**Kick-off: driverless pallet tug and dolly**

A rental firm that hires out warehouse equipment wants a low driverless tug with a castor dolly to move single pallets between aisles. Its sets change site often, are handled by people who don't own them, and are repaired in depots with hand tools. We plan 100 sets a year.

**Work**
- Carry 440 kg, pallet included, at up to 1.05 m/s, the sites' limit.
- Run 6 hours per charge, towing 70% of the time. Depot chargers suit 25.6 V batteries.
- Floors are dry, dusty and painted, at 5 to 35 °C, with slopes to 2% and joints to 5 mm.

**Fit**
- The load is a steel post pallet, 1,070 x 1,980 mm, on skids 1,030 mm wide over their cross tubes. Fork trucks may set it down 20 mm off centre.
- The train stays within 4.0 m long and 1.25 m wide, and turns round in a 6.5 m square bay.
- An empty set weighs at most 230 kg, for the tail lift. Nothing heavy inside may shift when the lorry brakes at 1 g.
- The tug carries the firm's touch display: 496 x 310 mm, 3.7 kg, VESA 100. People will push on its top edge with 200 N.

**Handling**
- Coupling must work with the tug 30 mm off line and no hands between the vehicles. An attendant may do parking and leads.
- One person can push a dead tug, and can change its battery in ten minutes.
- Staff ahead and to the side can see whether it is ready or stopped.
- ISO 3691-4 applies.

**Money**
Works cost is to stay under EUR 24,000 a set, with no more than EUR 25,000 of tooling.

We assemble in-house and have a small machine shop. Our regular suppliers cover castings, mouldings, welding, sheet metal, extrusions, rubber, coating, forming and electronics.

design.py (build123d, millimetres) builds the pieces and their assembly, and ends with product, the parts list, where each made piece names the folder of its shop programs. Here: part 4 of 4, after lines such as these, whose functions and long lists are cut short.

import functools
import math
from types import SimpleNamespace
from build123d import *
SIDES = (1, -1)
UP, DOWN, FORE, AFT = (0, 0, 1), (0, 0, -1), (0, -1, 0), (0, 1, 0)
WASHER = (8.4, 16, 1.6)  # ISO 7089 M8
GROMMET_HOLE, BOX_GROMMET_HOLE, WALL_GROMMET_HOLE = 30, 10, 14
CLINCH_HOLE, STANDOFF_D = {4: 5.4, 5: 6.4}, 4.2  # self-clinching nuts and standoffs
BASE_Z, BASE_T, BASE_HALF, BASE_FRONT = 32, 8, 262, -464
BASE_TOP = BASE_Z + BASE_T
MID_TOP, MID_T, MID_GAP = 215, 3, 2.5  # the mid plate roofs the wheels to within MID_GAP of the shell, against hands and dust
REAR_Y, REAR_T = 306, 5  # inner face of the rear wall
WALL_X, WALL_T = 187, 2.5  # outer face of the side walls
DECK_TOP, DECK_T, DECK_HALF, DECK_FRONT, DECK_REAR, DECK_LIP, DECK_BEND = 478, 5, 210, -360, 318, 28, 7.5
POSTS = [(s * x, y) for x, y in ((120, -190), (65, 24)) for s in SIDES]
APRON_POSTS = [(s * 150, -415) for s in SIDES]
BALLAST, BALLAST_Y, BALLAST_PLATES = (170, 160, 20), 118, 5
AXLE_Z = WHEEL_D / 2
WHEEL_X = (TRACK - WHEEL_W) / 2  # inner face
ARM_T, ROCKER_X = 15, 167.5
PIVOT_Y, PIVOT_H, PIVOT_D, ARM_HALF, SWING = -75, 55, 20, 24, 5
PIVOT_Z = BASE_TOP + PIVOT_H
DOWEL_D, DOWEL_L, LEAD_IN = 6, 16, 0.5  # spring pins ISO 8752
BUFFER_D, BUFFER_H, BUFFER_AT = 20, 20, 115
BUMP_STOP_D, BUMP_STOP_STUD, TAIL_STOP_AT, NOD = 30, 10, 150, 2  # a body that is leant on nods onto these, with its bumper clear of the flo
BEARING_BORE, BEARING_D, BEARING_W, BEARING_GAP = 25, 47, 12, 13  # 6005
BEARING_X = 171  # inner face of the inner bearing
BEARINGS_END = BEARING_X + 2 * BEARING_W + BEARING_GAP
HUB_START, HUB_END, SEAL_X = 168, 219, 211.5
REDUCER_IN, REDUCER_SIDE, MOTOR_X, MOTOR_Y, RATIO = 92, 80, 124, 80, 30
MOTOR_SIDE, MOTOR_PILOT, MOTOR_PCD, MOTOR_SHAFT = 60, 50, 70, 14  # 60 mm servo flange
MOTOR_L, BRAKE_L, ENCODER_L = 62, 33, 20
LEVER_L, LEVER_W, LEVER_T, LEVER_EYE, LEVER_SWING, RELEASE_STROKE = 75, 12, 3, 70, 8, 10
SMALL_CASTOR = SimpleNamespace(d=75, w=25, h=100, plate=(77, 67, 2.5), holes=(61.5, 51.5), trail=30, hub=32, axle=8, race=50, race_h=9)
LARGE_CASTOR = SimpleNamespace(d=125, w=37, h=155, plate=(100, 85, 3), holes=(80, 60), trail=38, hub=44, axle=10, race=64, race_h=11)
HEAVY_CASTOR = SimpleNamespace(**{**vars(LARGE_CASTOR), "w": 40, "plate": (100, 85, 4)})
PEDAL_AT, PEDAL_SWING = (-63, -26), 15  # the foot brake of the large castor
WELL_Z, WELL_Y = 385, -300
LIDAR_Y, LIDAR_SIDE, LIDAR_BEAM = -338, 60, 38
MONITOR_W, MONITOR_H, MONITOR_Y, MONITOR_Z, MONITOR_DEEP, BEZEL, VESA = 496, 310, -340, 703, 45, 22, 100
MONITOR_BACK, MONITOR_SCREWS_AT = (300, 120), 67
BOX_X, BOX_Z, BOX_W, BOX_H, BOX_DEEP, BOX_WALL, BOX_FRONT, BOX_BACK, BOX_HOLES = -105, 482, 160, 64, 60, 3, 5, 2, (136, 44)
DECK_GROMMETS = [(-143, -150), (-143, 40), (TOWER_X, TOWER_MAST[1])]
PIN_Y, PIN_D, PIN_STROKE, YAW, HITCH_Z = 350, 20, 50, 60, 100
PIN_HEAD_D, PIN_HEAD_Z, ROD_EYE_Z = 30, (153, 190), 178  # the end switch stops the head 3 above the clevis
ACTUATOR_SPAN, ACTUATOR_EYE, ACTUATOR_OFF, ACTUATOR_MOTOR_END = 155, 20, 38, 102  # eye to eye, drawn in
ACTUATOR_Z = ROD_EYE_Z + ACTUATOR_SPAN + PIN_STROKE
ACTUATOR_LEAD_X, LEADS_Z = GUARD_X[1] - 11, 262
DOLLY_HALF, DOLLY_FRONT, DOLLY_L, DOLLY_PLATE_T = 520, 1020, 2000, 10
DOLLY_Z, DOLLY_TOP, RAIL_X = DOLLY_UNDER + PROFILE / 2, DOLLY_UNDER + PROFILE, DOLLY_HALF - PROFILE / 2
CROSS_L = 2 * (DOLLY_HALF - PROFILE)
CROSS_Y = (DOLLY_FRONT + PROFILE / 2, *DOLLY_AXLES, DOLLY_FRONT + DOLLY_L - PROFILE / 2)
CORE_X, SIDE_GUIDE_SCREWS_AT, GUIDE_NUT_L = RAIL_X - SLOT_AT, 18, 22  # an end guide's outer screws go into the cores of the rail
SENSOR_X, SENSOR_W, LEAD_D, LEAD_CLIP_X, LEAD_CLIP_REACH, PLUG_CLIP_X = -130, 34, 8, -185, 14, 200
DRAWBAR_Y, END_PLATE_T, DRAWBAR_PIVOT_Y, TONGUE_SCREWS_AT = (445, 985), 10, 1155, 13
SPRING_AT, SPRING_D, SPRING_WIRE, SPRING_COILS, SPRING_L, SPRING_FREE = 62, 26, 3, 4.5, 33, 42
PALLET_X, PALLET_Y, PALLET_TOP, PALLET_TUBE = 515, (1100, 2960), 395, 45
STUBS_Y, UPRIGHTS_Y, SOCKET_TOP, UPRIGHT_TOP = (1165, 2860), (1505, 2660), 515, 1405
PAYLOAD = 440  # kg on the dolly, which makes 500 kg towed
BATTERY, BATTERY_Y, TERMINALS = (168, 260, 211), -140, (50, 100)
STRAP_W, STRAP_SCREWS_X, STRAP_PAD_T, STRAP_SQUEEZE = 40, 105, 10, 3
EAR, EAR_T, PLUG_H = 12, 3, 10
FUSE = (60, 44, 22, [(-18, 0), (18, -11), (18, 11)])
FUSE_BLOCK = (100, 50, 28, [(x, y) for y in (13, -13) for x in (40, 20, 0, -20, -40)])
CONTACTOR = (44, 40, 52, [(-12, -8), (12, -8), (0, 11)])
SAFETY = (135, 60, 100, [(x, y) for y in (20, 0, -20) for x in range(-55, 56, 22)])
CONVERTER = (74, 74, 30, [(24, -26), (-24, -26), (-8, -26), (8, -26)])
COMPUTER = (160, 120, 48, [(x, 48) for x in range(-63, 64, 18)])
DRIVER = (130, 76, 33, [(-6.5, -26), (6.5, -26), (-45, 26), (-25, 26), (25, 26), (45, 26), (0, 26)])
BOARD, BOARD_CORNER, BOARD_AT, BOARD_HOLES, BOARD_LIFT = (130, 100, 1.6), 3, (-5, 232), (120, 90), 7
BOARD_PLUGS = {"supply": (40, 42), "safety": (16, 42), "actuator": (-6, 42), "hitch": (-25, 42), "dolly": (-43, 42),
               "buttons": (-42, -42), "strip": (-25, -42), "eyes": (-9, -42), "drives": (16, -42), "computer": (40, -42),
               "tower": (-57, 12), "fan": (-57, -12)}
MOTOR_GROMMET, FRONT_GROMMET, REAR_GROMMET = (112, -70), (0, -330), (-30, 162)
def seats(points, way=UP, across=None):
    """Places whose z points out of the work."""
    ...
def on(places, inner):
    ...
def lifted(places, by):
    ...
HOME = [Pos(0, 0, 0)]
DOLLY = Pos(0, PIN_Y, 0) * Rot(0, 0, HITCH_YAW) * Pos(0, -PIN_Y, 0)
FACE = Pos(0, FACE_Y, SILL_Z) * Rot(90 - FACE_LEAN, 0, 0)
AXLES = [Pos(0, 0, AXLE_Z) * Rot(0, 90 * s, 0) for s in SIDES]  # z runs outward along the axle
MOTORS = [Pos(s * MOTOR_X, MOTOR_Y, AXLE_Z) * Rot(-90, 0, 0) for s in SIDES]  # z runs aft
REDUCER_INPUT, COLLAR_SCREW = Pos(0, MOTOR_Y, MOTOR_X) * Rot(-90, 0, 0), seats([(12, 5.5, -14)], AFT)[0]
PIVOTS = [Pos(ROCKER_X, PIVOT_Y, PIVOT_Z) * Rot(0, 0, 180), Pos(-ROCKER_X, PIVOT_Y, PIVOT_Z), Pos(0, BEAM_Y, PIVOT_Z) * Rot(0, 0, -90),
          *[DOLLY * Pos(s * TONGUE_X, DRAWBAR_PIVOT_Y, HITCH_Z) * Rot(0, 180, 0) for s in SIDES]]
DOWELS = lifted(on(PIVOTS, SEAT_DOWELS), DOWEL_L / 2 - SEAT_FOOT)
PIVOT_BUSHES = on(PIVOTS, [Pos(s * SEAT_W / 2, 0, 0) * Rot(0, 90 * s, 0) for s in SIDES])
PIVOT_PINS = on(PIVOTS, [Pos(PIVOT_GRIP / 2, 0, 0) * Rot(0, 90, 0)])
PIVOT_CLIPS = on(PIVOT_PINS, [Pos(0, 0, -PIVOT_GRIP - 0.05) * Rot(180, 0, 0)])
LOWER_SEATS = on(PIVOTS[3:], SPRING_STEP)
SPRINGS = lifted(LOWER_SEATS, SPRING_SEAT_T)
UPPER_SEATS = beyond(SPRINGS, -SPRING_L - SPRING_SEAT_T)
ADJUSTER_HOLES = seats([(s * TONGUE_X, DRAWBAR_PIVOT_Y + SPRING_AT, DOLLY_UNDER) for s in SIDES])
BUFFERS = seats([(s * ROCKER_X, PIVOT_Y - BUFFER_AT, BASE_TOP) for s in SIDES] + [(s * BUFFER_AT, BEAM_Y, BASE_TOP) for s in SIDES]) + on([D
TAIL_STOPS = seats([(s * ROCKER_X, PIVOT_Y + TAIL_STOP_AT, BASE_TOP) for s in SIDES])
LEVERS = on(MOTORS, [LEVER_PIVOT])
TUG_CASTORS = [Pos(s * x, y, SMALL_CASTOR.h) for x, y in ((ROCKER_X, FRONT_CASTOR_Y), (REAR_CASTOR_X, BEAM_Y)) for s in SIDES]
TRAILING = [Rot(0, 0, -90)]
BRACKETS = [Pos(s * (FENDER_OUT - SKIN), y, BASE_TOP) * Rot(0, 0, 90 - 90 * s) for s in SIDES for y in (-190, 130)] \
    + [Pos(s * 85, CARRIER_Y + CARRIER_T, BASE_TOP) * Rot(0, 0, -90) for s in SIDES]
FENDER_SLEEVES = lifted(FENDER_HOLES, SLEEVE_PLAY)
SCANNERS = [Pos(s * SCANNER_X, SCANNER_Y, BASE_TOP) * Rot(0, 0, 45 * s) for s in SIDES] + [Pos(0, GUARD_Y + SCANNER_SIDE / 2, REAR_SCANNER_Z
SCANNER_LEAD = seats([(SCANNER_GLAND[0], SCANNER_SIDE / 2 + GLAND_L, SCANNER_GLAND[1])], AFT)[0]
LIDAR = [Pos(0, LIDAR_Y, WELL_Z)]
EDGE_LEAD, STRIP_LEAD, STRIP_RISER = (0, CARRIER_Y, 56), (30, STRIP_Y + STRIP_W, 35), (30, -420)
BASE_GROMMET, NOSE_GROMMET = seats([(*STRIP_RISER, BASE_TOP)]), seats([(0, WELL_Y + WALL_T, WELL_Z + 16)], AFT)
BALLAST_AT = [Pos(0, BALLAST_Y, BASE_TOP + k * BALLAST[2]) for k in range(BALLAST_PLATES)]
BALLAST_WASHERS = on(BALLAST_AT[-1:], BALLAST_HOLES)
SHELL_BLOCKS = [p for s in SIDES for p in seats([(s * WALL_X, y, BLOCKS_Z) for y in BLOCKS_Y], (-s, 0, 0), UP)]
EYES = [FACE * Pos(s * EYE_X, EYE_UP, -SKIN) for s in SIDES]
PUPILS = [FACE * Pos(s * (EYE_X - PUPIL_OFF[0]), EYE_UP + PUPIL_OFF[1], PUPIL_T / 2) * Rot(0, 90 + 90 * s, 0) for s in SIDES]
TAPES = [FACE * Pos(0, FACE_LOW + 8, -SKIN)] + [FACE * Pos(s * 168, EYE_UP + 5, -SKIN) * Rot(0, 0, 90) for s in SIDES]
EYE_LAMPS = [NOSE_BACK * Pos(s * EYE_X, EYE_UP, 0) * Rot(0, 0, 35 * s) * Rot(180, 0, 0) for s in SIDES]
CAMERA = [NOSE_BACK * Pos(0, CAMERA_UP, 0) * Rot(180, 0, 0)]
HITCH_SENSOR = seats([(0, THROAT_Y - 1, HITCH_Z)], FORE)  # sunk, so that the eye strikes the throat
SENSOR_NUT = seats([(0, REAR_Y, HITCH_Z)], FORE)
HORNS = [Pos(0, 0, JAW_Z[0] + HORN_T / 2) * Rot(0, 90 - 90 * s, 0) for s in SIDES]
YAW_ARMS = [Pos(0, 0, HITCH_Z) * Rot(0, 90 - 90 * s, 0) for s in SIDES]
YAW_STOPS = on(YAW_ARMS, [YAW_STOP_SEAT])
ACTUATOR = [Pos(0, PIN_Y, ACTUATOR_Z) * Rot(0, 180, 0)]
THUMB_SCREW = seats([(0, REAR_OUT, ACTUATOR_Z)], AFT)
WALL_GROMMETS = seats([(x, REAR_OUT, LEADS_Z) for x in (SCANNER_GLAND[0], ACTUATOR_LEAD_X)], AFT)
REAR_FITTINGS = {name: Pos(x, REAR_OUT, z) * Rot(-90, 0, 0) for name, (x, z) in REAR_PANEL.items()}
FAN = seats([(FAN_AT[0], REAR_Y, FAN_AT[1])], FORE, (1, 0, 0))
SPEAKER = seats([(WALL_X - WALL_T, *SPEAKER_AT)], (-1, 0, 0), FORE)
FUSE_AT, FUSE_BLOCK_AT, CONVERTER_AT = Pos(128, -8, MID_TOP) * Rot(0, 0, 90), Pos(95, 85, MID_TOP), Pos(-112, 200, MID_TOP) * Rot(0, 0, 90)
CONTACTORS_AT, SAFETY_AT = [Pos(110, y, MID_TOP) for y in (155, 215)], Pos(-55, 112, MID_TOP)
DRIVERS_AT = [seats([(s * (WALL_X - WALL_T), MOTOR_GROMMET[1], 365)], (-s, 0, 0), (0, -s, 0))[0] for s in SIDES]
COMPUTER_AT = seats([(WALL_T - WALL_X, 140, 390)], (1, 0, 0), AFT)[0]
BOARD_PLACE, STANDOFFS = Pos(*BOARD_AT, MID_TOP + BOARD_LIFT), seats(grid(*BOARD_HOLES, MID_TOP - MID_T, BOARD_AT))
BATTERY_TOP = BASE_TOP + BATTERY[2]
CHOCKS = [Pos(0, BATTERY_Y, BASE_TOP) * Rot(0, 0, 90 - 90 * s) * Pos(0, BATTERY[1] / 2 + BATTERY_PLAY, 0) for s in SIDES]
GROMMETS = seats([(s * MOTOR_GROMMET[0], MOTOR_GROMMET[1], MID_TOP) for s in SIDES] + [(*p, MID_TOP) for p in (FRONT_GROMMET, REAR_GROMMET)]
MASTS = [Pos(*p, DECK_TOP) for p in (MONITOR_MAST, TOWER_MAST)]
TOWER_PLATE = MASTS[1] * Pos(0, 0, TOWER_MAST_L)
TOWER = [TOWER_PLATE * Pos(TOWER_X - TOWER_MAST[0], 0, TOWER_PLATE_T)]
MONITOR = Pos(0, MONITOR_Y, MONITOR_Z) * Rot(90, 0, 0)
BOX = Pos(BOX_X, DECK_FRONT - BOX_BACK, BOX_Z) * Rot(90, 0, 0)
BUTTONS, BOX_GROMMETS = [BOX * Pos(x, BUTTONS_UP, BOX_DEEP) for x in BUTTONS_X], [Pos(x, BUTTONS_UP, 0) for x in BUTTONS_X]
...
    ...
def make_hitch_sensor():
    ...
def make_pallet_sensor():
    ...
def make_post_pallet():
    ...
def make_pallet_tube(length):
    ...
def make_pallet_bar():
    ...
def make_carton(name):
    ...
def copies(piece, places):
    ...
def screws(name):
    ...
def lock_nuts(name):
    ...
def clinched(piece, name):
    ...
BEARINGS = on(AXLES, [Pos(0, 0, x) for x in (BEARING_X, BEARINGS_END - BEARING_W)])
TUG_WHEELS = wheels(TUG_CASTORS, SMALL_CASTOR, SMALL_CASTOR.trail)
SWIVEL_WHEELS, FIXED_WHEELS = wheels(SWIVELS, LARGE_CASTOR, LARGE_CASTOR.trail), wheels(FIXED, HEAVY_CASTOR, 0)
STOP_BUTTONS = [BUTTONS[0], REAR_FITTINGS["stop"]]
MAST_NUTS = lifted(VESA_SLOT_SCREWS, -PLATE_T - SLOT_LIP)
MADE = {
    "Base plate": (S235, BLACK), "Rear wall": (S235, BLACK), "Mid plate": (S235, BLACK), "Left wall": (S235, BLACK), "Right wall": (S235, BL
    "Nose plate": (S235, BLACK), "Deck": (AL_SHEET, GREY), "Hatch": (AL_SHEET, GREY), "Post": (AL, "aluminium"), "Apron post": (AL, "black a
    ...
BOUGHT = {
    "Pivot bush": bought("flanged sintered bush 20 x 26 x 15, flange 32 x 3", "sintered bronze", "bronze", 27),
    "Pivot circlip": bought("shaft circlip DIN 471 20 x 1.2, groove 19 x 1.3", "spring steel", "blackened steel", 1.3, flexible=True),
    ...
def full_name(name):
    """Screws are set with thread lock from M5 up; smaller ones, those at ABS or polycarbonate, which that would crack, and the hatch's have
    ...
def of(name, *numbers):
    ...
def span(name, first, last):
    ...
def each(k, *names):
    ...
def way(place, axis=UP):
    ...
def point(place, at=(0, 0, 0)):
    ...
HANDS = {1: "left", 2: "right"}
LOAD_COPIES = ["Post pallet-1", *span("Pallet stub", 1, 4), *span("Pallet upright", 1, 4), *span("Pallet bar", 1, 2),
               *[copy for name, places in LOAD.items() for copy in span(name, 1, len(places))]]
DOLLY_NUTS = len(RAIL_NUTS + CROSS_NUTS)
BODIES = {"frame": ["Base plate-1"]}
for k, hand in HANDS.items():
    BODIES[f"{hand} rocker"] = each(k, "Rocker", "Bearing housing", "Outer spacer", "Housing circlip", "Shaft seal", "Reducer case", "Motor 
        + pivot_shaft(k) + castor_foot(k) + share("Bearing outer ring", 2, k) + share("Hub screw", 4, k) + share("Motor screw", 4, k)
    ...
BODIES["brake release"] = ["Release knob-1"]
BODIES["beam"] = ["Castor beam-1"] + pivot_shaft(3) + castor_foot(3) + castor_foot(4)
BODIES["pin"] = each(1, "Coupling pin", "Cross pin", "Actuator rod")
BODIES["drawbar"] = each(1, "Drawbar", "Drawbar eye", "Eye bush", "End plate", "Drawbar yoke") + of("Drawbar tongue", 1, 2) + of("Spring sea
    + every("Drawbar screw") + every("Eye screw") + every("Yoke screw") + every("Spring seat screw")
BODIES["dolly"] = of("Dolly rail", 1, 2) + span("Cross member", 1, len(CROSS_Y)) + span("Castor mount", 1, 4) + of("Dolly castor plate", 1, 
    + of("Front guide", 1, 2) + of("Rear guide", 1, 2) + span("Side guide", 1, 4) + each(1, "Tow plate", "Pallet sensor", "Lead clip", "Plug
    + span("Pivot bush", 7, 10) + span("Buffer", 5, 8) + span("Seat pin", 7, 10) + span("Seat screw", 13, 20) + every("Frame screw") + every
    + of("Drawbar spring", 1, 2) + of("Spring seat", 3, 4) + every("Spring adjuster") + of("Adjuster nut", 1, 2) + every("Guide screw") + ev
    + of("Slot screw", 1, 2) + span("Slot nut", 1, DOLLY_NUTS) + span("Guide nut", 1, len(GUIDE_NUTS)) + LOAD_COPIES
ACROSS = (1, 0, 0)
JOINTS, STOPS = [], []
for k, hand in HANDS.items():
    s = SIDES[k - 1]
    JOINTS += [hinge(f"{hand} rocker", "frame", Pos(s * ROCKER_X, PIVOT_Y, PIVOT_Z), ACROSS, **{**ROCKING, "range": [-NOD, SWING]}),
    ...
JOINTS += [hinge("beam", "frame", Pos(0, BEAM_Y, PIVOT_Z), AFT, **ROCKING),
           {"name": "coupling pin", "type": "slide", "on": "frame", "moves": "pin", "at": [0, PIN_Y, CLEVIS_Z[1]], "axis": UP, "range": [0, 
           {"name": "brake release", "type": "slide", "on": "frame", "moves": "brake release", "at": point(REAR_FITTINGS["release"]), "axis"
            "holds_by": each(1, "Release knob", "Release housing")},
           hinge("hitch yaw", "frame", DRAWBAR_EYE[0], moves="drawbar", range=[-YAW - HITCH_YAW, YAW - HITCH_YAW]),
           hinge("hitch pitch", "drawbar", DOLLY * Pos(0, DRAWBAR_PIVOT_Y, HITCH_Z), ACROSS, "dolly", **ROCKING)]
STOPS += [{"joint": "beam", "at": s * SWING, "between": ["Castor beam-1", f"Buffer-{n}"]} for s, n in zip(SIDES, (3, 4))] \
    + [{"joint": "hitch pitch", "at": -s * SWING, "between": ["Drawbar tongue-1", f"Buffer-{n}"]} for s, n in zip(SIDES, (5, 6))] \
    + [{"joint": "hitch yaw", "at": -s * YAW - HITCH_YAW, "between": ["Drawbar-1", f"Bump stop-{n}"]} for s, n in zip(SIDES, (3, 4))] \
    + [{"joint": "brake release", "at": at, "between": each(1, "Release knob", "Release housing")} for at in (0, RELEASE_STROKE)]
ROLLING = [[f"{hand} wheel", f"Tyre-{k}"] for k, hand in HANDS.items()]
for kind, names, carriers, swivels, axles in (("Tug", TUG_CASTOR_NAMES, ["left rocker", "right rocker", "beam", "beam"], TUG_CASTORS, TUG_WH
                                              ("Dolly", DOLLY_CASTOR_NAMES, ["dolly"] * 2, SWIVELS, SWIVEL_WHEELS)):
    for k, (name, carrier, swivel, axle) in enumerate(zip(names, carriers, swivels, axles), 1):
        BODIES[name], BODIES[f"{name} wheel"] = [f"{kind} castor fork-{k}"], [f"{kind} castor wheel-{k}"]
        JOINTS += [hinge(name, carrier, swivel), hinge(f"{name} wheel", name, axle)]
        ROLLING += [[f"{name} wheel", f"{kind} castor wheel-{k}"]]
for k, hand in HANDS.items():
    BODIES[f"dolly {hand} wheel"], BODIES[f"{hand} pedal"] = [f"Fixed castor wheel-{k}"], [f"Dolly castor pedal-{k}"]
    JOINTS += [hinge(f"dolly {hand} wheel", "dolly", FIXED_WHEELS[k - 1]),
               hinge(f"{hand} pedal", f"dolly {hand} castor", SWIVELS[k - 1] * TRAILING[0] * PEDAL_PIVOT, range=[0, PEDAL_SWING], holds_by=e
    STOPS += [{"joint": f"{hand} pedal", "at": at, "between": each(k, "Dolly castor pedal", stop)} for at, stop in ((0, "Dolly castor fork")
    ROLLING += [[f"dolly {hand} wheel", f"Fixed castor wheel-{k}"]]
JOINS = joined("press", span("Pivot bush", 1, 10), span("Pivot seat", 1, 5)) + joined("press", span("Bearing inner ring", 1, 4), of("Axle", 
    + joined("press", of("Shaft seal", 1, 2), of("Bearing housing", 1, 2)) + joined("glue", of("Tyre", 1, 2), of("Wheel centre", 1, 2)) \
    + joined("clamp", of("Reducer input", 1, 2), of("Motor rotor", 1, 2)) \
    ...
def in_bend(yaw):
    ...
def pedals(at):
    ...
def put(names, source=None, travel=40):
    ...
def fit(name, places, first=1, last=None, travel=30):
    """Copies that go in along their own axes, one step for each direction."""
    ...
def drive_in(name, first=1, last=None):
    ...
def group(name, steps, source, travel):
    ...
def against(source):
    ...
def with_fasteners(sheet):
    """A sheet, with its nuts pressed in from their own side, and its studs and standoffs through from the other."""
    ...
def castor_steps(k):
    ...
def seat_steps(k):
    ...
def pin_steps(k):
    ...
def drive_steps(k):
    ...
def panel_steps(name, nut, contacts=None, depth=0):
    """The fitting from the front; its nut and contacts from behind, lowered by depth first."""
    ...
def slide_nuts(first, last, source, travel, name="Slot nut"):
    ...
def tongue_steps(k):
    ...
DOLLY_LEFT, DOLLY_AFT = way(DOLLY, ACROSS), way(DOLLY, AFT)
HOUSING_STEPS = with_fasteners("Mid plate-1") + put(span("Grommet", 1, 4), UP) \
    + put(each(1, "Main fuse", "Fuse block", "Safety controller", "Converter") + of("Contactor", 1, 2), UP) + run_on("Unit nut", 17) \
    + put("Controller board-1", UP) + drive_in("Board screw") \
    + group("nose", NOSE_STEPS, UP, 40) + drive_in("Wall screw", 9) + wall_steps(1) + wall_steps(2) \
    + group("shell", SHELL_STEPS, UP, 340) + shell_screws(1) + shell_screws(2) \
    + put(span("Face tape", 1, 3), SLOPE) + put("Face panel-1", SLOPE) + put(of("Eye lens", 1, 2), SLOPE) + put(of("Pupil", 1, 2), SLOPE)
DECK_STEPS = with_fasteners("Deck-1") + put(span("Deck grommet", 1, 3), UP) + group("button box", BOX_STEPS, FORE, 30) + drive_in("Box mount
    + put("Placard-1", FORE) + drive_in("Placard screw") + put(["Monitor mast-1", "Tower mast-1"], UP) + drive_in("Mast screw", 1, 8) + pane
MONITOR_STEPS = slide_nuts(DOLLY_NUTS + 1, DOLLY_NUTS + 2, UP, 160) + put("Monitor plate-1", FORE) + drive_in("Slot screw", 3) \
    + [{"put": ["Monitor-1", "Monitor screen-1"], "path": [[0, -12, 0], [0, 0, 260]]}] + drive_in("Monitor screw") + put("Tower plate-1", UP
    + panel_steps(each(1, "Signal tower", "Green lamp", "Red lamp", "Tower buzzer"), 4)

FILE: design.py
DRAWBAR_STEPS = put("Drawbar-1") \
    + group("eye", put("Drawbar eye-1") + put("Eye bush-1", DOWN) + put("End plate-1", DOLLY_AFT) + drive_in("Eye screw"), against(DOLLY_AFT), 30) \
    + drive_in("Drawbar screw") + put("Drawbar yoke-1", DOLLY_AFT) + drive_in("Yoke screw", 1, 4)

# The tongues are pinned into their seats first, and screwed to the yoke where they then lie
DOLLY_STEPS = put(span("Cross member", 1, len(CROSS_Y))) + slide_nuts(len(RAIL_NUTS) + 1, DOLLY_NUTS, against(DOLLY_LEFT), CROSS_L + 10) \
    + put(of("Guide nut", 17, 18, 21, 22), DOLLY_LEFT, 60) + put(of("Guide nut", 19, 20, 23, 24), against(DOLLY_LEFT), 60) + drive_in("Frame screw") + put(of("Dolly rail", 1, 2), DOLLY_AFT, DOLLY_L + 10) \
    + slide_nuts(1, len(RAIL_NUTS), DOLLY_AFT, DOLLY_L) + slide_nuts(1, 16, DOLLY_AFT, DOLLY_L, "Guide nut") \
    + put(span("Castor mount", 1, 4) + ["Tow plate-1"], DOWN) + drive_in("Plate screw") \
    + [step for k in HANDS for step in put(each(k, "Dolly castor plate", "Dolly castor fork", "Dolly castor wheel", "Dolly castor pedal"), DOWN)] \
    + [step for k in HANDS for step in put(each(k, "Fixed castor bracket", "Fixed castor wheel"), DOWN)] + drive_in("Dolly castor screw") \
    + put(of("Side guide", 1, 2), DOLLY_LEFT) + put(of("Side guide", 3, 4), against(DOLLY_LEFT)) + put(of("Rear guide", 1, 2), DOLLY_AFT) \
    + put(of("Front guide", 1, 2) + each(1, "Pallet sensor", "Lead clip", "Plug clip"), against(DOLLY_AFT)) \
    + drive_in("Guide screw") + drive_in("Rail end screw") + drive_in("Slot screw", 1, 2) + drive_in("Clip screw") \
    + seat_steps(4) + seat_steps(5) + fit("Buffer", BUFFERS, 5) + tongue_steps(1) + tongue_steps(2) \
    + group("drawbar", DRAWBAR_STEPS, against(DOLLY_AFT), 40) + drive_in("Yoke screw", 5) + drive_in("Spring adjuster") + put(of("Adjuster nut", 1, 2), UP)
REAR_WALL_STEPS = put("Rear wall-1") + put("Clevis-1", AFT) + drive_in("Clevis screw") + fit("Hitch sensor", HITCH_SENSOR) + fit("Sensor nut", SENSOR_NUT, travel=35) \
    + put(of("Hitch horn", 1, 2), AFT, 110) + drive_in("Horn screw") + put(of("Yaw arm", 1, 2), AFT) + drive_in("Yaw arm screw") + fit("Bump stop", TAIL_STOPS + YAW_STOPS, 3) \
    + fit("Wall grommet", WALL_GROMMETS)
GUARD_STEPS = put("Actuator guard-1") + put("Safety scanner-3", AFT) + drive_in("Rear scanner screw")
ORDER = put("Base plate-1") + seat_steps(1) + seat_steps(2) + seat_steps(3) + fit("Buffer", BUFFERS, 1, 4) + fit("Bump stop", TAIL_STOPS) \
    + put(of("Battery chock", 1, 2), UP) + drive_in("Chock screw") + drive_steps(1) + drive_steps(2) \
    + group("beam", put("Castor beam-1") + castor_steps(3) + castor_steps(4), UP, 130) + pin_steps(3) \
    + put(span("Post", 1, 4) + of("Apron post", 1, 2), UP) + drive_in("Post foot screw") + put("Base grommet-1", UP) \
    + [step for copy in span("Ballast plate", 1, BALLAST_PLATES) for step in put(copy, UP)] \
    + put(of("Washer", 1, 2), UP) + drive_in("Ballast screw") + [step for k in range(1, 7) for step in group(f"bracket {k}", with_fasteners(f"Cover bracket-{k}"), UP, 40)] \
    + put(of("Safety scanner", 1, 2), UP) + drive_in("Scanner screw") \
    + drive_in("Bracket screw") + put("Bumper carrier-1", FORE, 80) + put("Left fender-1", ACROSS, 60) + put("Right fender-1", against(ACROSS), 60) \
    + fit("Fender sleeve", FENDER_SLEEVES) + drive_in("Fender screw") + drive_in("Bumper screw") \
    + put("Safety edge-1", FORE, 80) + put("Light strip-1", DOWN, 20) + put("Apron-1", UP, 60) + drive_in("Post head screw", 5) \
    + group("rear wall", REAR_WALL_STEPS, AFT, 60) + drive_in("Rear foot screw") + panel_steps(each(1, "Release housing", "Release knob"), 10, "Release contacts-1", 60) \
    + group("housing", HOUSING_STEPS, UP, 340) + drive_in("Post head screw", 1, 4) + drive_in("Rear screw") \
    + put("Fan-1", FORE, 20) + drive_in("Fan screw") + panel_steps("Charge socket-1", 8, depth=240) + panel_steps("Main switch-1", 7, "Main switch contacts-1", 170) \
    + panel_steps("Emergency stop button-2", 6, "Emergency stop contacts-2", 90) + panel_steps("Dolly connector-1", 9, depth=80) \
    + group("dolly", DOLLY_STEPS, AFT, 70) \
    + group("pin", put("Coupling pin-1") + put(["Actuator housing-1", "Actuator rod-1"], UP) + put("Cross pin-1", AFT), UP, 90) \
    + group("guard", GUARD_STEPS, AFT, 80) + put("Thumb screw-1", AFT, 95) + drive_in("Guard screw") \
    + group("deck", DECK_STEPS, UP, 40) + drive_in("Deck screw") + MONITOR_STEPS \
    + [{"put": ["Battery-1"], "path": [[0, 0, 200], [0, 50, 0], [0, 0, 260]]}] \
    + [{"group": "strap", "steps": put("Battery strap-1") + put("Strap pad-1", DOWN)}, {"put": ["@strap"], "path": [[0, 0, 45], [10, 0, 0], [0, 0, 230]]}] + drive_in("Strap screw") \
    + put("Hatch-1", UP, 30) + drive_in("Hatch screw") \
    + put(LOAD_COPIES[:9], UP, 170) + [step for copy in LOAD_COPIES[11:] + LOAD_COPIES[9:11] for step in put(copy, UP, 60)]


# ---------------------------------------------------------------- wiring

def socket(place, unit, k):
    return place * Pos(*unit[3][k], unit[2] + PLUG_H)


def board_socket(name):
    return BOARD_PLACE * Pos(*BOARD_PLUGS[name], BOARD[2])


def behind(place, depth, x=0):
    return place * Pos(x, 0, -depth) * Rot(180, 0, 0)


def leaving(port, level, reach):
    """The first points of a cable: up to its level from a socket that looks up, else straight out."""
    return [point(port), point(port)[:2] + [level] if way(port)[2] > 0.9 else point(port, (0, 0, reach))]


def cable(d, colour, corners, bodies=(), bend=3.6):
    """Through corners that are rounded to bend diameters; bodies names those of the first corners, the rest lie on the frame."""
    corners, bodies = [Vector(p) for p in corners], [*bodies, *["frame"] * len(corners)]
    ways = [(b - a).normalized() for a, b in zip(corners, corners[1:])]
    through = [(bodies[0], corners[0], ways[0])]
    for body, p, a, b in zip(bodies[1:], corners[1:], ways, ways[1:]):
        back = bend * d * math.tan(math.radians(a.get_angle(b)) / 2)
        through += [(body, p - a * back, a), (body, p + b * back, b)] if back > 0.1 else [(body, p, a)]
    through += [(bodies[len(corners) - 1], corners[-1], ways[-1])]
    return {"d": d, "finish": f"{colour} rubber", "through": [[body, [round(v, 2) for v in p], [round(v, 4) for v in w]] for body, p, w in through]}


def link(d, colour, start, end, level=None, via=(), reach=32):
    return cable(d, colour, leaving(start, level, reach) + list(via) + leaving(end, level, reach)[::-1])


def motor_cables(k):
    """Power, encoder, and the Bowden cable from the brake's lever to the knob."""
    s, hand, driver = SIDES[k - 1], HANDS[k], DRIVERS_AT[k - 1]
    rocker, (power, signal) = [f"{hand} rocker"] * 3, (socket(driver, DRIVER, n) for n in ((1, 0), (0, 1))[k - 1])
    riser = lambda port, z: [(s * MOTOR_GROMMET[0], point(port)[1], z)] + leaving(port, 0, point(port)[0] * s - MOTOR_GROMMET[0])[::-1]
    plug_z, encoder_y, eye_z = AXLE_Z + MOTOR_SIDE / 2 + 20, MOTOR_Y + MOTOR_L + BRAKE_L + 10, AXLE_Z + LEVER_EYE
    knob = REAR_FITTINGS["release"] * Pos(2.1 * s, 0, -BARREL_L)
    bowden = [point(LEVERS[k - 1], (0, -LEVER_EYE, -LEVER_T / 2)), *[(s * x, y, eye_z) for x, y in ((MOTOR_X, MOTOR_Y + MOTOR_L), (MOTOR_X, 85), (40, 85))],
              (s * 30, 195, point(knob)[2]), point(knob, (0, 0, -80)), point(knob, (0, 0, -CONTACTS_L)), point(knob)]
    return [cable(7, "orange", [(s * MOTOR_X, MOTOR_Y + 14, plug_z), (s * MOTOR_X, 50, plug_z), (s * (MOTOR_X + 16), 0, plug_z + 18)] + riser(power, plug_z + 8), rocker[:2]),
            cable(5, "green", [(s * MOTOR_X, encoder_y, plug_z - 6), (s * MOTOR_X, encoder_y, plug_z + 38), (s * (MOTOR_X + 20), 140, plug_z + 38), (s * (MOTOR_X - 6), 40, plug_z + 38)]
                  + riser(signal, plug_z + 26), rocker),
            cable(4, "black", bowden, [f"{hand} brake lever", *rocker[:2], *["frame"] * 4, "brake release"], 7)]


def brake_lead(s, port, *via):
    """From the brake's coil, up through the motor's grommet."""
    (x, y), low = (s * (MOTOR_X - 15), MOTOR_Y + MOTOR_L + BRAKE_L - 6), AXLE_Z + MOTOR_SIDE / 2
    riser = [(s * (MOTOR_GROMMET[0] - 8), MOTOR_GROMMET[1], z) for z in (low + 36, 270)]
    return cable(3, "yellow", [(x, y, low), (x, y, low + 22), (s * 100, 60, low + 22), *riser, *via, *leaving(port, via[-1][2], 0)[::-1]], [f"{HANDS[1 + (s < 0)]} rocker"] * 2)


def down_through(at, dx, dy, high, low):
    return [(at[0] + dx, at[1] + dy, z) for z in (high, low)]


def to_nose(lane, level, dx, dy):
    """Forward beside the battery and down through the front grommet."""
    return [(lane, 20, level), (lane, -290, level), *down_through(FRONT_GROMMET, dx, dy, level, 64)]


def facing(at, source):
    return seats([at], source)[0]


def wiring():
    """The cables keep clear of the hatch and of the battery's way out."""
    fuse, block_, safety, computer, converter = (functools.partial(socket, *u) for u in (
        (FUSE_AT, FUSE), (FUSE_BLOCK_AT, FUSE_BLOCK), (SAFETY_AT, SAFETY), (COMPUTER_AT, COMPUTER), (CONVERTER_AT, CONVERTER)))
    first, second = (functools.partial(socket, p, CONTACTOR) for p in CONTACTORS_AT)
    left, right = (functools.partial(socket, p, DRIVER) for p in DRIVERS_AT)
    plus, minus = (Pos(s * TERMINALS[0], BATTERY_Y + TERMINALS[1], BATTERY_TOP + PLUG_H) for s in SIDES)
    deep, scanners, lamps = BARREL_L + CONTACTS_L, on(SCANNERS, [SCANNER_LEAD]), lifted(EYE_LAMPS, 14)
    monitor = [facing((x, MONITOR_Y + 33, MONITOR_Z - MONITOR_BACK[1] / 2), DOWN) for x in (-80, -100)]
    buttons, charge = [behind(p, deep) for p in BUTTONS], REAR_FITTINGS["charge"]
    through_deck = lambda k, dx, dy, low: down_through(DECK_GROMMETS[k], dx, dy, DECK_TOP + 12, low)
    through_wall = lambda k, *depths: [point(WALL_GROMMETS[k], (0, 0, depth)) for depth in depths]
    actuator, plug, clip = facing((ACTUATOR_OFF, PIN_Y + 10, ACTUATOR_Z - ACTUATOR_MOTOR_END), DOWN), REAR_FITTINGS["dolly"] * Pos(0, 0, 46), LEAD_CLIP * LEAD_CLIP_LOOP
    return [
        # Battery rail and charging
        link(7, "red", plus, fuse(0), 292),
        link(7, "red", fuse(1), behind(REAR_FITTINGS["switch"], deep, 12), 340, [(160, 90, 340)], 40),
        link(7, "red", behind(REAR_FITTINGS["switch"], deep, -12), block_(0), 340, reach=60),
        link(7, "black", minus, block_(9), 296),
        link(5, "red", behind(charge, BARREL_L, 5), fuse(2), 290, [(160, 230, 290), (160, 60, 290)], 28),
        link(5, "black", behind(charge, BARREL_L, -5), block_(7), 318, [(155, 212, 307), (143, 116, 312)], 10),
        link(3, "yellow", behind(charge * Pos(0, 6, 0), BARREL_L), safety(3), 350, [(70, 250, 300), (0, 190, 350)], 16),
        # Drive rail
        link(6, "red", block_(1), first(0), 303),
        link(6, "red", first(1), second(1), 303),
        link(5, "red", second(0), left(2), 391, [(120, 40, 391)], 22),
        link(5, "red", second(0), right(5), 383, [(27, 70, 426), (-112, 45, 398)], 22),
        link(5, "black", block_(5), left(3), 376, [(111, 10, 378)], 32),
        link(5, "black", block_(6), right(4), 364, [(60, 58, 364), (-108, 52, 378)], 32),
        # Safety rail
        link(4, "grey", block_(2), safety(11), 357),
        link(3, "yellow", safety(10), first(2), 343),
        link(3, "yellow", safety(5), second(2), 338),
        link(4, "yellow", behind(REAR_FITTINGS["stop"], deep), safety(9), 425),
        link(4, "yellow", buttons[0], safety(7), 445, [(-140, -300, 482), *through_deck(0, -6, 4, 448), (-112, 50, 448)]),
        link(4, "black", buttons[1], safety(8), 437, [(-100, -310, 482), (-133, -304, 481), *through_deck(0, 0, -6, 463), (-137, -76, 422), (-104, 55, 433)]),
        link(4, "yellow", safety(6), scanners[0], 342, [(-120, 90, 339), (-155, 60, 280), *to_nose(-93, 270, 5, 5), (110, -392, 64)], 22),
        link(4, "yellow", safety(12), scanners[1], 346, [(-137, 27, 330), *to_nose(-145, 268, -5, 5), (-110, -392, 64), (-185, -392, 64)], 12),
        link(4, "yellow", safety(13), facing(EDGE_LEAD, AFT), 345, [(-108, 55, 335), *to_nose(-134, 244, -5, -5)], 40),
        link(4, "yellow", scanners[2], safety(1), 365, [*through_wall(0, 20, -29), (-54, 248, 339)], 10),
        link(3, "yellow", behind(REAR_FITTINGS["release"] * Pos(0, -10, 0), deep), safety(2), 340, [*down_through(REAR_GROMMET, -5, 0, 190, 340)], 30),
        link(5, "yellow", safety(16), left(6), 412, [(102, 50, 412), (102, -30, 408)], 40),
        link(5, "yellow", safety(14), right(6), 412, [(-100, 45, 412), (-100, -30, 408)], 40),
        brake_lead(1, safety(17), (98, 50, 320), (40, 70, 345)),
        brake_lead(-1, safety(15), (-98, 45, 300), (-60, 55, 345)),
        link(4, "grey", safety(4), board_socket("safety"), 342),
        link(4, "blue", safety(0), computer(3), 400, reach=22),
        # Control rail
        link(4, "grey", block_(4), board_socket("supply"), 280),
        link(4, "black", buttons[2], board_socket("buttons"), 425, [(-58, -318, 482), (-130, -258, 481), *through_deck(0, 5, 4, 425), (-98, -90, 425), (-96, 52, 425), (-55, 80, 425)]),
        link(3, "black", board_socket("strip"), facing(STRIP_LEAD, AFT), 250, [(-60, 154, 250), (-160, 146, 250), *to_nose(-170, 250, 5, -5), *down_through(STRIP_RISER, 0, 0, 66, 17), (STRIP_RISER[0], -468, 24)], 12),
        link(3, "white", board_socket("eyes"), lamps[0], 383, [(30, 55, 309), (100, 48, 275), (98, -20, 245), (96, -290, 285)], 40),
        link(3, "white", board_socket("eyes"), lamps[1], 300, [(-135, 150, 295), (-165, 60, 295), (-150, -290, 290)], 40),
        link(4, "blue", board_socket("drives"), right(3), 361, [(14, 56, 384), (-98, 56, 385), (-98, -39, 337)], 42),
        link(4, "blue", right(2), left(4), None, [(-110, -285, 372), (110, -285, 372)], 30),
        link(4, "blue", board_socket("computer"), computer(2), 438, reach=32),
        link(3, "black", board_socket("fan"), FAN[0] * Pos(0, 0, 25), 330, reach=32),
        link(4, "black", board_socket("tower"), behind(TOWER[0], BARREL_L), 422, [(*DECK_GROMMETS[2], 424)], 60),
        link(4, "black", board_socket("dolly"), behind(REAR_FITTINGS["dolly"], BARREL_L), 385, [(-80, 235, 410)], 40),
        link(4, "black", actuator, board_socket("actuator"), 262, [(ACTUATOR_LEAD_X, 335, 210), *through_wall(1, 24, -20), (15, 290, 262)], 71),
        link(3, "black", board_socket("hitch"), HITCH_SENSOR[0] * Pos(0, 0, 48), 275, [*down_through(REAR_GROMMET, 5, 0, 275, 185), (0, 274, 163)], 14),
        # Computer rail
        link(5, "grey", block_(3), converter(0), 356, [(0, 215, 356)]),
        link(4, "grey", converter(1), computer(7), 395, [(-104, 203, 395)], 22),
        link(5, "black", monitor[0], computer(1), None, [point(monitor[0], (0, 0, 150)), (-165, -262, 492), (-168, -40, 484), *through_deck(1, 5, 0, 415), (-90, 60, 420)], 32),
        link(4, "black", monitor[1], converter(2), 406, [(-177, -268, 485), (-180, -22, 484), *through_deck(1, -5, 0, 459), (-76, 84, 383)], 152),
        link(5, "black", facing((0, LIDAR_Y + 30, WELL_Z + 16), AFT), computer(0), None, [(-100, -277, 440), (-100, -200, 458), (-96, 20, 458)], 32),
        link(4, "black", CAMERA[0] * Pos(0, 0, 24), computer(5), None, [(-150, -300, 350), (-165, -200, 446), (-165, 39, 460), (-100, 122, 462)], 30),
        link(3, "black", behind(ANTENNA[0], BARREL_L), computer(4), None, [(30, 185, 420), (30, 145, 450)], 40),
        link(3, "black", SPEAKER[0] * Pos(0, 0, 28), computer(6), reach=32),
        cable(LEAD_D, "black", [point(clip, (0, 0, SENSOR_X - LEAD_CLIP_X - SENSOR_W / 2)), point(clip, (0, 0, -45)), point(DOLLY, (-215, 940, 310)), point(DOLLY, (-150, 860, 400)), (-125, 640, 455),
                                (-125, 400, 462), (-120, 400, 360), (-112, 475, 360), point(plug, (0, 0, 118)), point(plug)], ["dolly"] * 4),  # its loop pays out in a bend
        *motor_cables(1), *motor_cables(2)]


if __name__ == "__main__":
    assembly = Compound(children=[
        *copies(make_base_plate(), HOME),  # Base plate
        *copies(make_rear_wall(), HOME),  # Rear wall
        *copies(make_mid_plate(), HOME),  # Mid plate
        *copies(make_left_wall(), HOME),  # Left wall
        *copies(make_right_wall(), HOME),  # Right wall
        *copies(make_nose_plate(), HOME),  # Nose plate
        *copies(make_deck(), HOME),  # Deck
        *copies(make_hatch(), HOME),  # Hatch
        *copies(make_post(), [Pos(*p, BASE_TOP) for p in POSTS]),  # Post
        *copies(make_apron_post(), [Pos(*p, BASE_TOP) for p in APRON_POSTS]),  # Apron post
        *copies(make_cover_bracket(), BRACKETS),  # Cover bracket
        *copies(make_battery_strap(), HOME),  # Battery strap
        Pos(0, BATTERY_Y, BATTERY_TOP - STRAP_SQUEEZE) * make_strap_pad(),  # Strap pad-1
        *copies(make_battery_chock(), CHOCKS),  # Battery chock
        *copies(make_ballast_plate(), BALLAST_AT),  # Ballast plate
        *copies(make_pivot_seat(), PIVOTS),  # Pivot seat
        *copies(make_spring_pin(DOWEL_L), DOWELS),  # Seat pin
        *copies(make_flanged_bush(), PIVOT_BUSHES),  # Pivot bush
        *copies(make_pivot_pin(), PIVOT_PINS),  # Pivot pin
        *copies(make_external_circlip_ring(), PIVOT_CLIPS),  # Pivot circlip
        *copies(make_buffer(BUFFER_D, 6, 8), BUFFERS),  # Buffer
        *copies(make_buffer(BUMP_STOP_D, 8, BUMP_STOP_STUD), TAIL_STOPS + YAW_STOPS),  # Bump stop
        *copies(make_rocker(), [Pos(s * ROCKER_X, PIVOT_Y, PIVOT_Z) for s in SIDES]),  # Rocker
        *copies(make_castor_beam(), PIVOTS[2:3]),  # Castor beam
        *copies(make_castor_pad(), TUG_CASTORS),  # Castor pad
        *copies(make_castor_plate(SMALL_CASTOR), TUG_CASTORS),  # Tug castor plate
        *copies(make_castor_fork(SMALL_CASTOR), on(TUG_CASTORS, TRAILING)),  # Tug castor fork
        *copies(make_castor_wheel(SMALL_CASTOR), TUG_WHEELS),  # Tug castor wheel
        *copies(make_bearing_housing(), AXLES),  # Bearing housing
        *copies(make_ring(BEARING_BORE, 32, BEARING_W), BEARINGS),  # Bearing inner ring
        *copies(make_ring(32.2, BEARING_D, BEARING_W), BEARINGS),  # Bearing outer ring
        *copies(make_inner_spacer(), lifted(AXLES, BEARING_X + BEARING_W)),  # Inner spacer
        *copies(make_outer_spacer(), lifted(AXLES, BEARING_X + BEARING_W)),  # Outer spacer
        *copies(make_circlip(41, HUB_GROOVE[0], 1.75), lifted(AXLES, BEARINGS_END + 0.05)),  # Housing circlip
        *copies(make_circlip(AXLE_GROOVE[0], 29.9, 1.2), lifted(AXLES, AXLE_GROOVE[1] + 0.05)),  # Axle circlip
        *copies(make_shaft_seal(), lifted(AXLES, SEAL_X)),  # Shaft seal
        *copies(make_axle(), AXLES),  # Axle
        *copies(make_key(), AXLES),  # Key
        *copies(make_wheel_centre(), AXLES),  # Wheel centre
        *copies(make_tyre(), lifted(AXLES, WHEEL_X)),  # Tyre
        *copies(make_reducer_case(), AXLES),  # Reducer case
        *copies(make_reducer_output(), AXLES),  # Reducer output
        *copies(make_reducer_input(), on(AXLES, [REDUCER_INPUT])),  # Reducer input
        *copies(make_motor_stator(), MOTORS),  # Motor stator
        *copies(make_motor_rotor(), MOTORS),  # Motor rotor
        *copies(make_motor_brake(), MOTORS),  # Motor brake
        *copies(make_brake_lever(), LEVERS),  # Brake lever
        *copies(make_motor_encoder(), MOTORS),  # Motor encoder
        *copies(make_shell(), HOME),  # Shell
        *copies(make_shell_block(), SHELL_BLOCKS),  # Shell block
        *copies(make_insert(5), SHELL_BLOCKS),  # Shell insert
        FACE * make_face_panel(),  # Face panel-1
        *copies(make_face_tape(), TAPES),  # Face tape
        *copies(make_eye_lens(), EYES),  # Eye lens
        *copies(make_pupil(), PUPILS),  # Pupil
        *copies(make_left_fender(), HOME),  # Left fender
        *copies(make_right_fender(), HOME),  # Right fender
        *copies(make_fender_sleeve(), FENDER_SLEEVES),  # Fender sleeve
        *copies(make_apron(), HOME),  # Apron
        *copies(make_bumper_carrier(), HOME),  # Bumper carrier
        *copies(make_safety_edge(), HOME),  # Safety edge
        *copies(make_light_strip(), HOME),  # Light strip
        *copies(make_scanner(), SCANNERS),  # Safety scanner
        *copies(make_lidar(), LIDAR),  # Navigation lidar
        *copies(make_camera(), CAMERA),  # Camera
        *copies(make_eye_lamp(), EYE_LAMPS),  # Eye lamp
        Pos(0, BATTERY_Y, BASE_TOP) * make_battery(),  # Battery-1
        FUSE_AT * make_cased_unit(FUSE),  # Main fuse-1
        FUSE_BLOCK_AT * make_cased_unit(FUSE_BLOCK),  # Fuse block-1
        *copies(make_cased_unit(CONTACTOR), CONTACTORS_AT),  # Contactor
        SAFETY_AT * make_cased_unit(SAFETY),  # Safety controller-1
        CONVERTER_AT * make_cased_unit(CONVERTER, True),  # Converter-1
        COMPUTER_AT * make_cased_unit(COMPUTER, True),  # Computer-1
        *copies(make_cased_unit(DRIVER, True), DRIVERS_AT),  # Servo driver
        BOARD_PLACE * make_controller_board(),  # Controller board-1
        *clinched(make_ring(3, STANDOFF_D, MID_T + BOARD_LIFT), "Board standoff"),  # Board standoff
        *copies(make_fan(), FAN),  # Fan
        *copies(make_speaker(), SPEAKER),  # Speaker
        *copies(make_grommet(GROMMET_HOLE, 24, MID_T), GROMMETS[:4]),  # Grommet
        *copies(make_grommet(GROMMET_HOLE, 24, DECK_T), GROMMETS[4:]),  # Deck grommet
        *copies(make_grommet(WALL_GROMMET_HOLE, 8, BASE_T), BASE_GROMMET),  # Base grommet
        *copies(make_grommet(WALL_GROMMET_HOLE, 8, WALL_T), NOSE_GROMMET),  # Nose grommet
        *copies(make_grommet(BOX_GROMMET_HOLE, 6, BOX_BACK), on([BOX], BOX_GROMMETS)),  # Box grommet
        *copies(make_grommet(WALL_GROMMET_HOLE, 8, REAR_T), WALL_GROMMETS),  # Wall grommet
        *copies(make_panel_fitting("stop"), STOP_BUTTONS),  # Emergency stop button
        *copies(make_contact_block(), STOP_BUTTONS),  # Emergency stop contacts
        *copies(make_panel_fitting("push"), BUTTONS[1:2]),  # Reset button
        *copies(make_contact_block(), BUTTONS[1:2]),  # Reset contacts
        *copies(make_panel_fitting("push"), BUTTONS[2:]),  # Start button
        *copies(make_contact_block(26, 30), BUTTONS[2:]),  # Start contacts
        REAR_FITTINGS["release"] * make_release_housing(),  # Release housing-1
        REAR_FITTINGS["release"] * make_release_knob(),  # Release knob-1
        REAR_FITTINGS["release"] * make_contact_block(36, 30, bore=9),  # Release contacts-1
        REAR_FITTINGS["switch"] * make_panel_fitting("switch"),  # Main switch-1
        REAR_FITTINGS["switch"] * make_contact_block(48, 48),  # Main switch contacts-1
        REAR_FITTINGS["charge"] * make_panel_fitting("push"),  # Charge socket-1
        REAR_FITTINGS["dolly"] * make_panel_fitting("socket"),  # Dolly connector-1
        *copies(make_panel_fitting("antenna"), ANTENNA),  # Antenna
        *copies(make_panel_fitting("tower"), TOWER),  # Signal tower
        *copies(make_tower_tier(322, 358), TOWER),  # Green lamp
        *copies(make_tower_tier(358, 396), TOWER),  # Red lamp
        *copies(make_tower_tier(396, 472), TOWER),  # Tower buzzer
        *copies(make_lock_nut(22, 27, 5), PANEL_NUTS),  # Panel nut
        *copies(make_monitor_mast(), MASTS[:1]),  # Monitor mast
        *copies(make_tower_mast(), MASTS[1:]),  # Tower mast
        TOWER_PLATE * make_tower_plate(),  # Tower plate-1
        *copies(make_monitor_plate(), HOME),  # Monitor plate
        MONITOR * make_monitor_case(),  # Monitor-1
        MONITOR * make_monitor_screen(),  # Monitor screen-1
        BOX * make_button_box(),  # Button box-1
        BOX * make_box_back(),  # Box back-1
        *copies(make_insert(4), on([BOX], BOX_INSERTS)),  # Box insert
        *copies(make_placard(), HOME),  # Placard
        *copies(make_clevis(), HOME),  # Clevis
        Pos(0, PIN_Y, 0) * make_coupling_pin(),  # Coupling pin-1
        Pos(0, PIN_Y + PIN_HEAD_D / 2, ROD_EYE_Z) * Rot(-90, 0, 0) * make_spring_pin(PIN_HEAD_D),  # Cross pin-1
        *copies(make_actuator_housing(), ACTUATOR),  # Actuator housing
        *copies(make_actuator_rod(), lifted(ACTUATOR, PIN_STROKE)),  # Actuator rod
        *copies(make_thumb_screw(), THUMB_SCREW),  # Thumb screw
        *copies(make_actuator_guard(), HOME),  # Actuator guard
        *copies(make_hitch_sensor(), HITCH_SENSOR),  # Hitch sensor
        *copies(make_lock_nut(12, 17, 4), SENSOR_NUT),  # Sensor nut

        *copies(make_hitch_horn(), HORNS),  # Hitch horn
        *copies(make_yaw_arm(), YAW_ARMS),  # Yaw arm
        *copies(make_ring(*WASHER), BALLAST_WASHERS),  # Washer
        *copies(make_drawbar_eye(), DRAWBAR_EYE),  # Drawbar eye
        *copies(make_eye_bush(), lifted(DRAWBAR_EYE, -ARM_T / 2)),  # Eye bush
        *copies(make_end_plate(), END_PLATE),  # End plate
        *copies(make_drawbar_yoke(), YOKE),  # Drawbar yoke
        DOLLY * Pos(0, DRAWBAR_Y[0], HITCH_Z) * Rot(-90, 0, 0) * make_drawbar(),  # Drawbar-1
        *copies(make_drawbar_tongue(), PIVOTS[3:]),  # Drawbar tongue
        *copies(make_spring_seat(), LOWER_SEATS + UPPER_SEATS),  # Spring seat
        *copies(make_drawbar_spring(), SPRINGS),  # Drawbar spring
        *copies(make_lock_nut(8, 13, 4), on([DOLLY], ADJUSTER_HOLES)),  # Adjuster nut
        *copies(make_dolly_rail(), RAILS),  # Dolly rail
        *copies(make_cross_member(), CROSS_MEMBERS),  # Cross member
        DOLLY * make_tow_plate(),  # Tow plate-1
        *copies(make_castor_mount(), CASTOR_PLATES),  # Castor mount
        *copies(make_castor_plate(LARGE_CASTOR), SWIVELS),  # Dolly castor plate
        *copies(make_braked_fork(LARGE_CASTOR), on(SWIVELS, TRAILING)),  # Dolly castor fork
        *copies(make_castor_pedal(LARGE_CASTOR), on(SWIVELS, TRAILING)),  # Dolly castor pedal
        *copies(make_castor_wheel(LARGE_CASTOR), SWIVEL_WHEELS),  # Dolly castor wheel
        *copies(make_fixed_castor(HEAVY_CASTOR), FIXED),  # Fixed castor bracket
        *copies(make_castor_wheel(HEAVY_CASTOR), FIXED_WHEELS),  # Fixed castor wheel
        *copies(make_front_guide(), FRONT_GUIDES),  # Front guide
        *copies(make_rear_guide(), REAR_GUIDES),  # Rear guide
        *copies(make_side_guide(), SIDE_GUIDES),  # Side guide
        PALLET_SENSOR * make_pallet_sensor(),  # Pallet sensor-1
        LEAD_CLIP * make_lead_clip(),  # Lead clip-1
        PLUG_CLIP * make_plug_clip(),  # Plug clip-1
        *copies(make_slot_nut(6, 7.8), RAIL_NUTS + CROSS_NUTS + MAST_NUTS),  # Slot nut
        *copies(make_slot_nut(8, GUIDE_NUT_L), GUIDE_NUTS),  # Guide nut
        DOLLY * make_post_pallet(),  # Post pallet-1
        *copies(make_pallet_tube(SOCKET_TOP - PALLET_TOP), STUBS),  # Pallet stub
        *copies(make_pallet_tube(UPRIGHT_TOP - SOCKET_TOP), UPRIGHTS),  # Pallet upright
        *copies(make_pallet_bar(), [DOLLY * Pos(0, y, UPRIGHT_TOP) for y in UPRIGHTS_Y]),  # Pallet bar
        *copies(make_carton("Tall carton"), LOAD["Tall carton"]),  # Tall carton
        *copies(make_carton("Flat carton"), LOAD["Flat carton"]),  # Flat carton
        *copies(make_carton("Wide carton"), LOAD["Wide carton"]),  # Wide carton
        *copies(make_carton("Slim carton"), LOAD["Slim carton"]),  # Slim carton
        *copies(make_carton("Top carton"), LOAD["Top carton"]),  # Top carton
        *copies(make_carton("Short carton"), LOAD["Short carton"]),  # Short carton
        *clinched(make_clinch_nut(5), "Clinch nut"),  # Clinch nut
        *clinched(make_clinch_nut(4), "Placard nut"),  # Placard nut
        *clinched(make_clinch_stud(4, 12), "Unit stud"),  # Unit stud
        *clinched(make_clinch_stud(3, 10), "Lamp stud"),  # Lamp stud
        *lock_nuts("Unit nut"),  # Unit nut
        *lock_nuts("Lamp nut"),  # Lamp nut
        *screws("Seat screw"),  # Seat screw, thread lock
        *screws("Pivot set screw"),  # Pivot set screw, thread lock
        *screws("Hub screw"),  # Hub screw, thread lock
        *screws("Wheel screw"),  # Wheel screw, thread lock
        *screws("Motor screw"),  # Motor screw, thread lock
        *screws("Collar screw"),  # Collar screw, thread lock
        *screws("Pad screw"),  # Pad screw, thread lock
        *screws("Tug castor screw"),  # Tug castor screw, thread lock
        *screws("Post foot screw"),  # Post foot screw, thread lock
        *screws("Post head screw"),  # Post head screw, thread lock
        *screws("Bracket screw"),  # Bracket screw, thread lock
        *screws("Ballast screw"),  # Ballast screw, thread lock
        *screws("Chock screw"),  # Chock screw, thread lock
        *screws("Fender screw"),  # Fender screw, nylon patch
        *screws("Bumper screw"),  # Bumper screw, thread lock
        *screws("Scanner screw"),  # Scanner screw, nylon patch
        *screws("Rear scanner screw"),  # Rear scanner screw, nylon patch
        *screws("Lidar screw"),  # Lidar screw, nylon patch
        *screws("Rear foot screw"),  # Rear foot screw, thread lock
        *screws("Rear screw"),  # Rear screw, thread lock
        *screws("Wall screw"),  # Wall screw, thread lock
        *screws("Shell screw"),  # Shell screw, nylon patch
        *screws("Deck screw"),  # Deck screw, thread lock
        *screws("Hatch screw"),  # Hatch screw, nylon patch
        *screws("Strap screw"),  # Strap screw, thread lock
        *screws("Clevis screw"),  # Clevis screw, thread lock
        *screws("Horn screw"),  # Horn screw, thread lock
        *screws("Yaw arm screw"),  # Yaw arm screw, thread lock
        *screws("Guard screw"),  # Guard screw, thread lock
        *screws("Fan screw"),  # Fan screw, nylon patch
        *screws("Board screw"),  # Board screw, nylon patch
        *screws("Mast screw"),  # Mast screw, thread lock
        *screws("Monitor screw"),  # Monitor screw, nylon patch
        *screws("Box screw"),  # Box screw, nylon patch
        *screws("Box mount screw"),  # Box mount screw, nylon patch
        *screws("Placard screw"),  # Placard screw, nylon patch
        *screws("Slot screw"),  # Slot screw, thread lock
        *screws("Clip screw"),  # Clip screw, thread lock
        *screws("Guide screw"),  # Guide screw, thread lock
        *screws("Rail end screw"),  # Rail end screw, thread lock
        *screws("Frame screw"),  # Frame screw, thread lock
        *screws("Plate screw"),  # Plate screw, thread lock
        *screws("Dolly castor screw"),  # Dolly castor screw, thread lock
        *screws("Drawbar screw"),  # Drawbar screw, thread lock
        *screws("Eye screw"),  # Eye screw, thread lock
        *screws("Yoke screw"),  # Yoke screw, thread lock
        *screws("Spring seat screw"),  # Spring seat screw, thread lock
        *screws("Spring adjuster"),  # Spring adjuster
    ])

    product = {
        "name": "Pallet-towing autonomous mobile robot with dolly",
        "yearly": 100,
        "pieces": {**{name: {"folder": name.lower().replace(" ", "_"), "material": material, "finish": finish} for name, (material, finish) in MADE.items()}, **BOUGHT,
                   **{full_name(name): {"bought": f"{standard} M{d}x{length}"} for name, (standard, d, length, _) in SCREWS.items()}},
        "bodies": BODIES,
        "joins": JOINS,
        "joints": JOINTS,
        "stops": STOPS,
        "couples": [{"follows": f"{hand} rotor", "drive": f"{hand} wheel", "ratio": RATIO * SIDES[k - 1], "between": each(k, "Reducer input", "Reducer output"), "unit": True}
                    for k, hand in HANDS.items()]
        + [{"follows": f"{hand} brake lever", "drive": "brake release", "ratio": LEVER_SWING / RELEASE_STROKE, "cable": True} for hand in HANDS.values()],
        # 0.64 N m x 30 x 0.9 at each wheel, twice that at the drivers' limit; 100 rpm is 1.05 m/s
        "drives": [{"joint": f"{hand} wheel", "by": each(k, "Motor stator", "Motor rotor"), "rated": 17, "peak": 34, "speed": 600, "brake": True} for k, hand in HANDS.items()]
        + [{"joint": "coupling pin", "by": ["Actuator housing-1", "Actuator rod-1"], "rated": 200, "peak": 200, "speed": 15, "brake": True}],
        "springs": [{"copy": f"Drawbar spring-{k}", "from": ["drawbar", point(p)], "to": ["dolly", point(p, (0, 0, SPRING_L))]} for k, p in enumerate(SPRINGS, 1)],
        "rolls": {"along": FORE, "wheels": ROLLING},
        # Battery rail 25.6 V, 50 A fuse: battery, main fuse, main switch, fuse block. The charge socket reaches the battery through a 30 A fuse ahead of the switch,
        #   so that a charger can't feed a tug that is locked out.
        # Drive rail 25.6 V, 24 A rated and 46 A peak: fuse block, both contactors in series, both servo drivers, each with its braking resistor.
        #   Each driver feeds its motor (orange cable) and reads its encoder (green cable).
        # Safety rail 25.6 V, 5 A: the safety controller reads both stop buttons, the bumper and three scanners on two channels (yellow cables), and the reset button.
        #   It holds the two contactor coils, and each brake's coil on both poles through a lead of its own. A cable to each driver carries logic supply, stop signal,
        #   STO and the encoder's speed. It watches 1.05 m/s straight ahead, 0.5 in a bend, and 0.2 backing or close to things.
        #   A scanner or stop button starts a watched ramp of 0.5 m/s2, which asks 320 N of tyres that grip with 450; STO and brakes follow at standstill, and a button also
        #   drops the contactors. The bumper, or a ramp that isn't kept, drops all three at once.
        #   The charge socket's pilot and the release knob's contacts inhibit the drives.
        #   Its relay feeds the pin's bridge on the board only at standstill, with no button pressed and the rear scanner's field clear.
        # Control rail 25.6 V, 3 A: the controller board drives the pin's actuator, signal tower, light strip, eye lamps and fan, and reads the start
        #   button, the hitch and pallet sensors and the safety controller. CAN (blue cables) joins computer, board and drivers.
        #   The rear scanner finds the drawbar. The board lowers the pin only while the hitch sensor sees the eye, and reads its potentiometer before the tug pulls away.
        #   An attendant works the dolly's brakes and plug: the board lifts the pin only while the plug is out and can hang in its clip, and the tug tows only while it is in.
        #   On the board, inputs end in JST XA plugs of 2, 3, 4 and 6 ways, outputs and CAN in JST XH, the supply in JST VH: only leads with the same pins can change places.
        # Computer rail 12 V, 5 A from the converter: computer and monitor; the computer feeds lidar, camera, speaker and antenna.
        # Cables other than the single red and black power wires carry both leads.
        "cables": wiring(),
        "order": ORDER,
        "show": [{"move": pedals(PEDAL_SWING), "seconds": 0.3}, {"move": {"coupling pin": PIN_STROKE}, "seconds": 0.6}, {"move": {"coupling pin": 0}, "seconds": 0.6},
                 {"move": pedals(0), "seconds": 0.3}, {"light": True, "seconds": 0.3}, {"move": {"roll": 1000}, "seconds": 1.3, "steady": True},
                 {"move": {"roll": 1900, **in_bend(-30)}, "seconds": 1.3, "steady": True}, {"move": {"roll": 2800, **in_bend(0)}, "seconds": 1.4}],
        "tools": [{"on": "Cross member-3", "at": point(DOLLY, (0, DOLLY_FRONT + DOLLY_L / 2, DOLLY_TOP)), "payload_kg": PAYLOAD}],
        "carries": [{"on": ["Dolly rail-1", "Dolly rail-2"], "newtons": round(9.81 * PAYLOAD)}],
        "spec": {"grams": 185000, "volts": 25.6, "watts": 170, "run_hours": 6, "mates": [["Monitor plate-1", "VESA 100"]],
                 "loads": [{"on": "Clevis-1", "newtons": 1400, "way": AFT, "at": [0, PIN_Y, HITCH_Z]},  # twice the wheels' peak pull
                           {"on": "Drawbar eye-1", "newtons": 590, "way": DOLLY_LEFT, "at": [0, PIN_Y, HITCH_Z]},  # that pull across a blocked dolly, at full yaw
                           {"on": "Monitor-1", "newtons": 200, "way": AFT, "at": point(MONITOR, (0, MONITOR_H / 2, 0))}]},  # a hand
    }
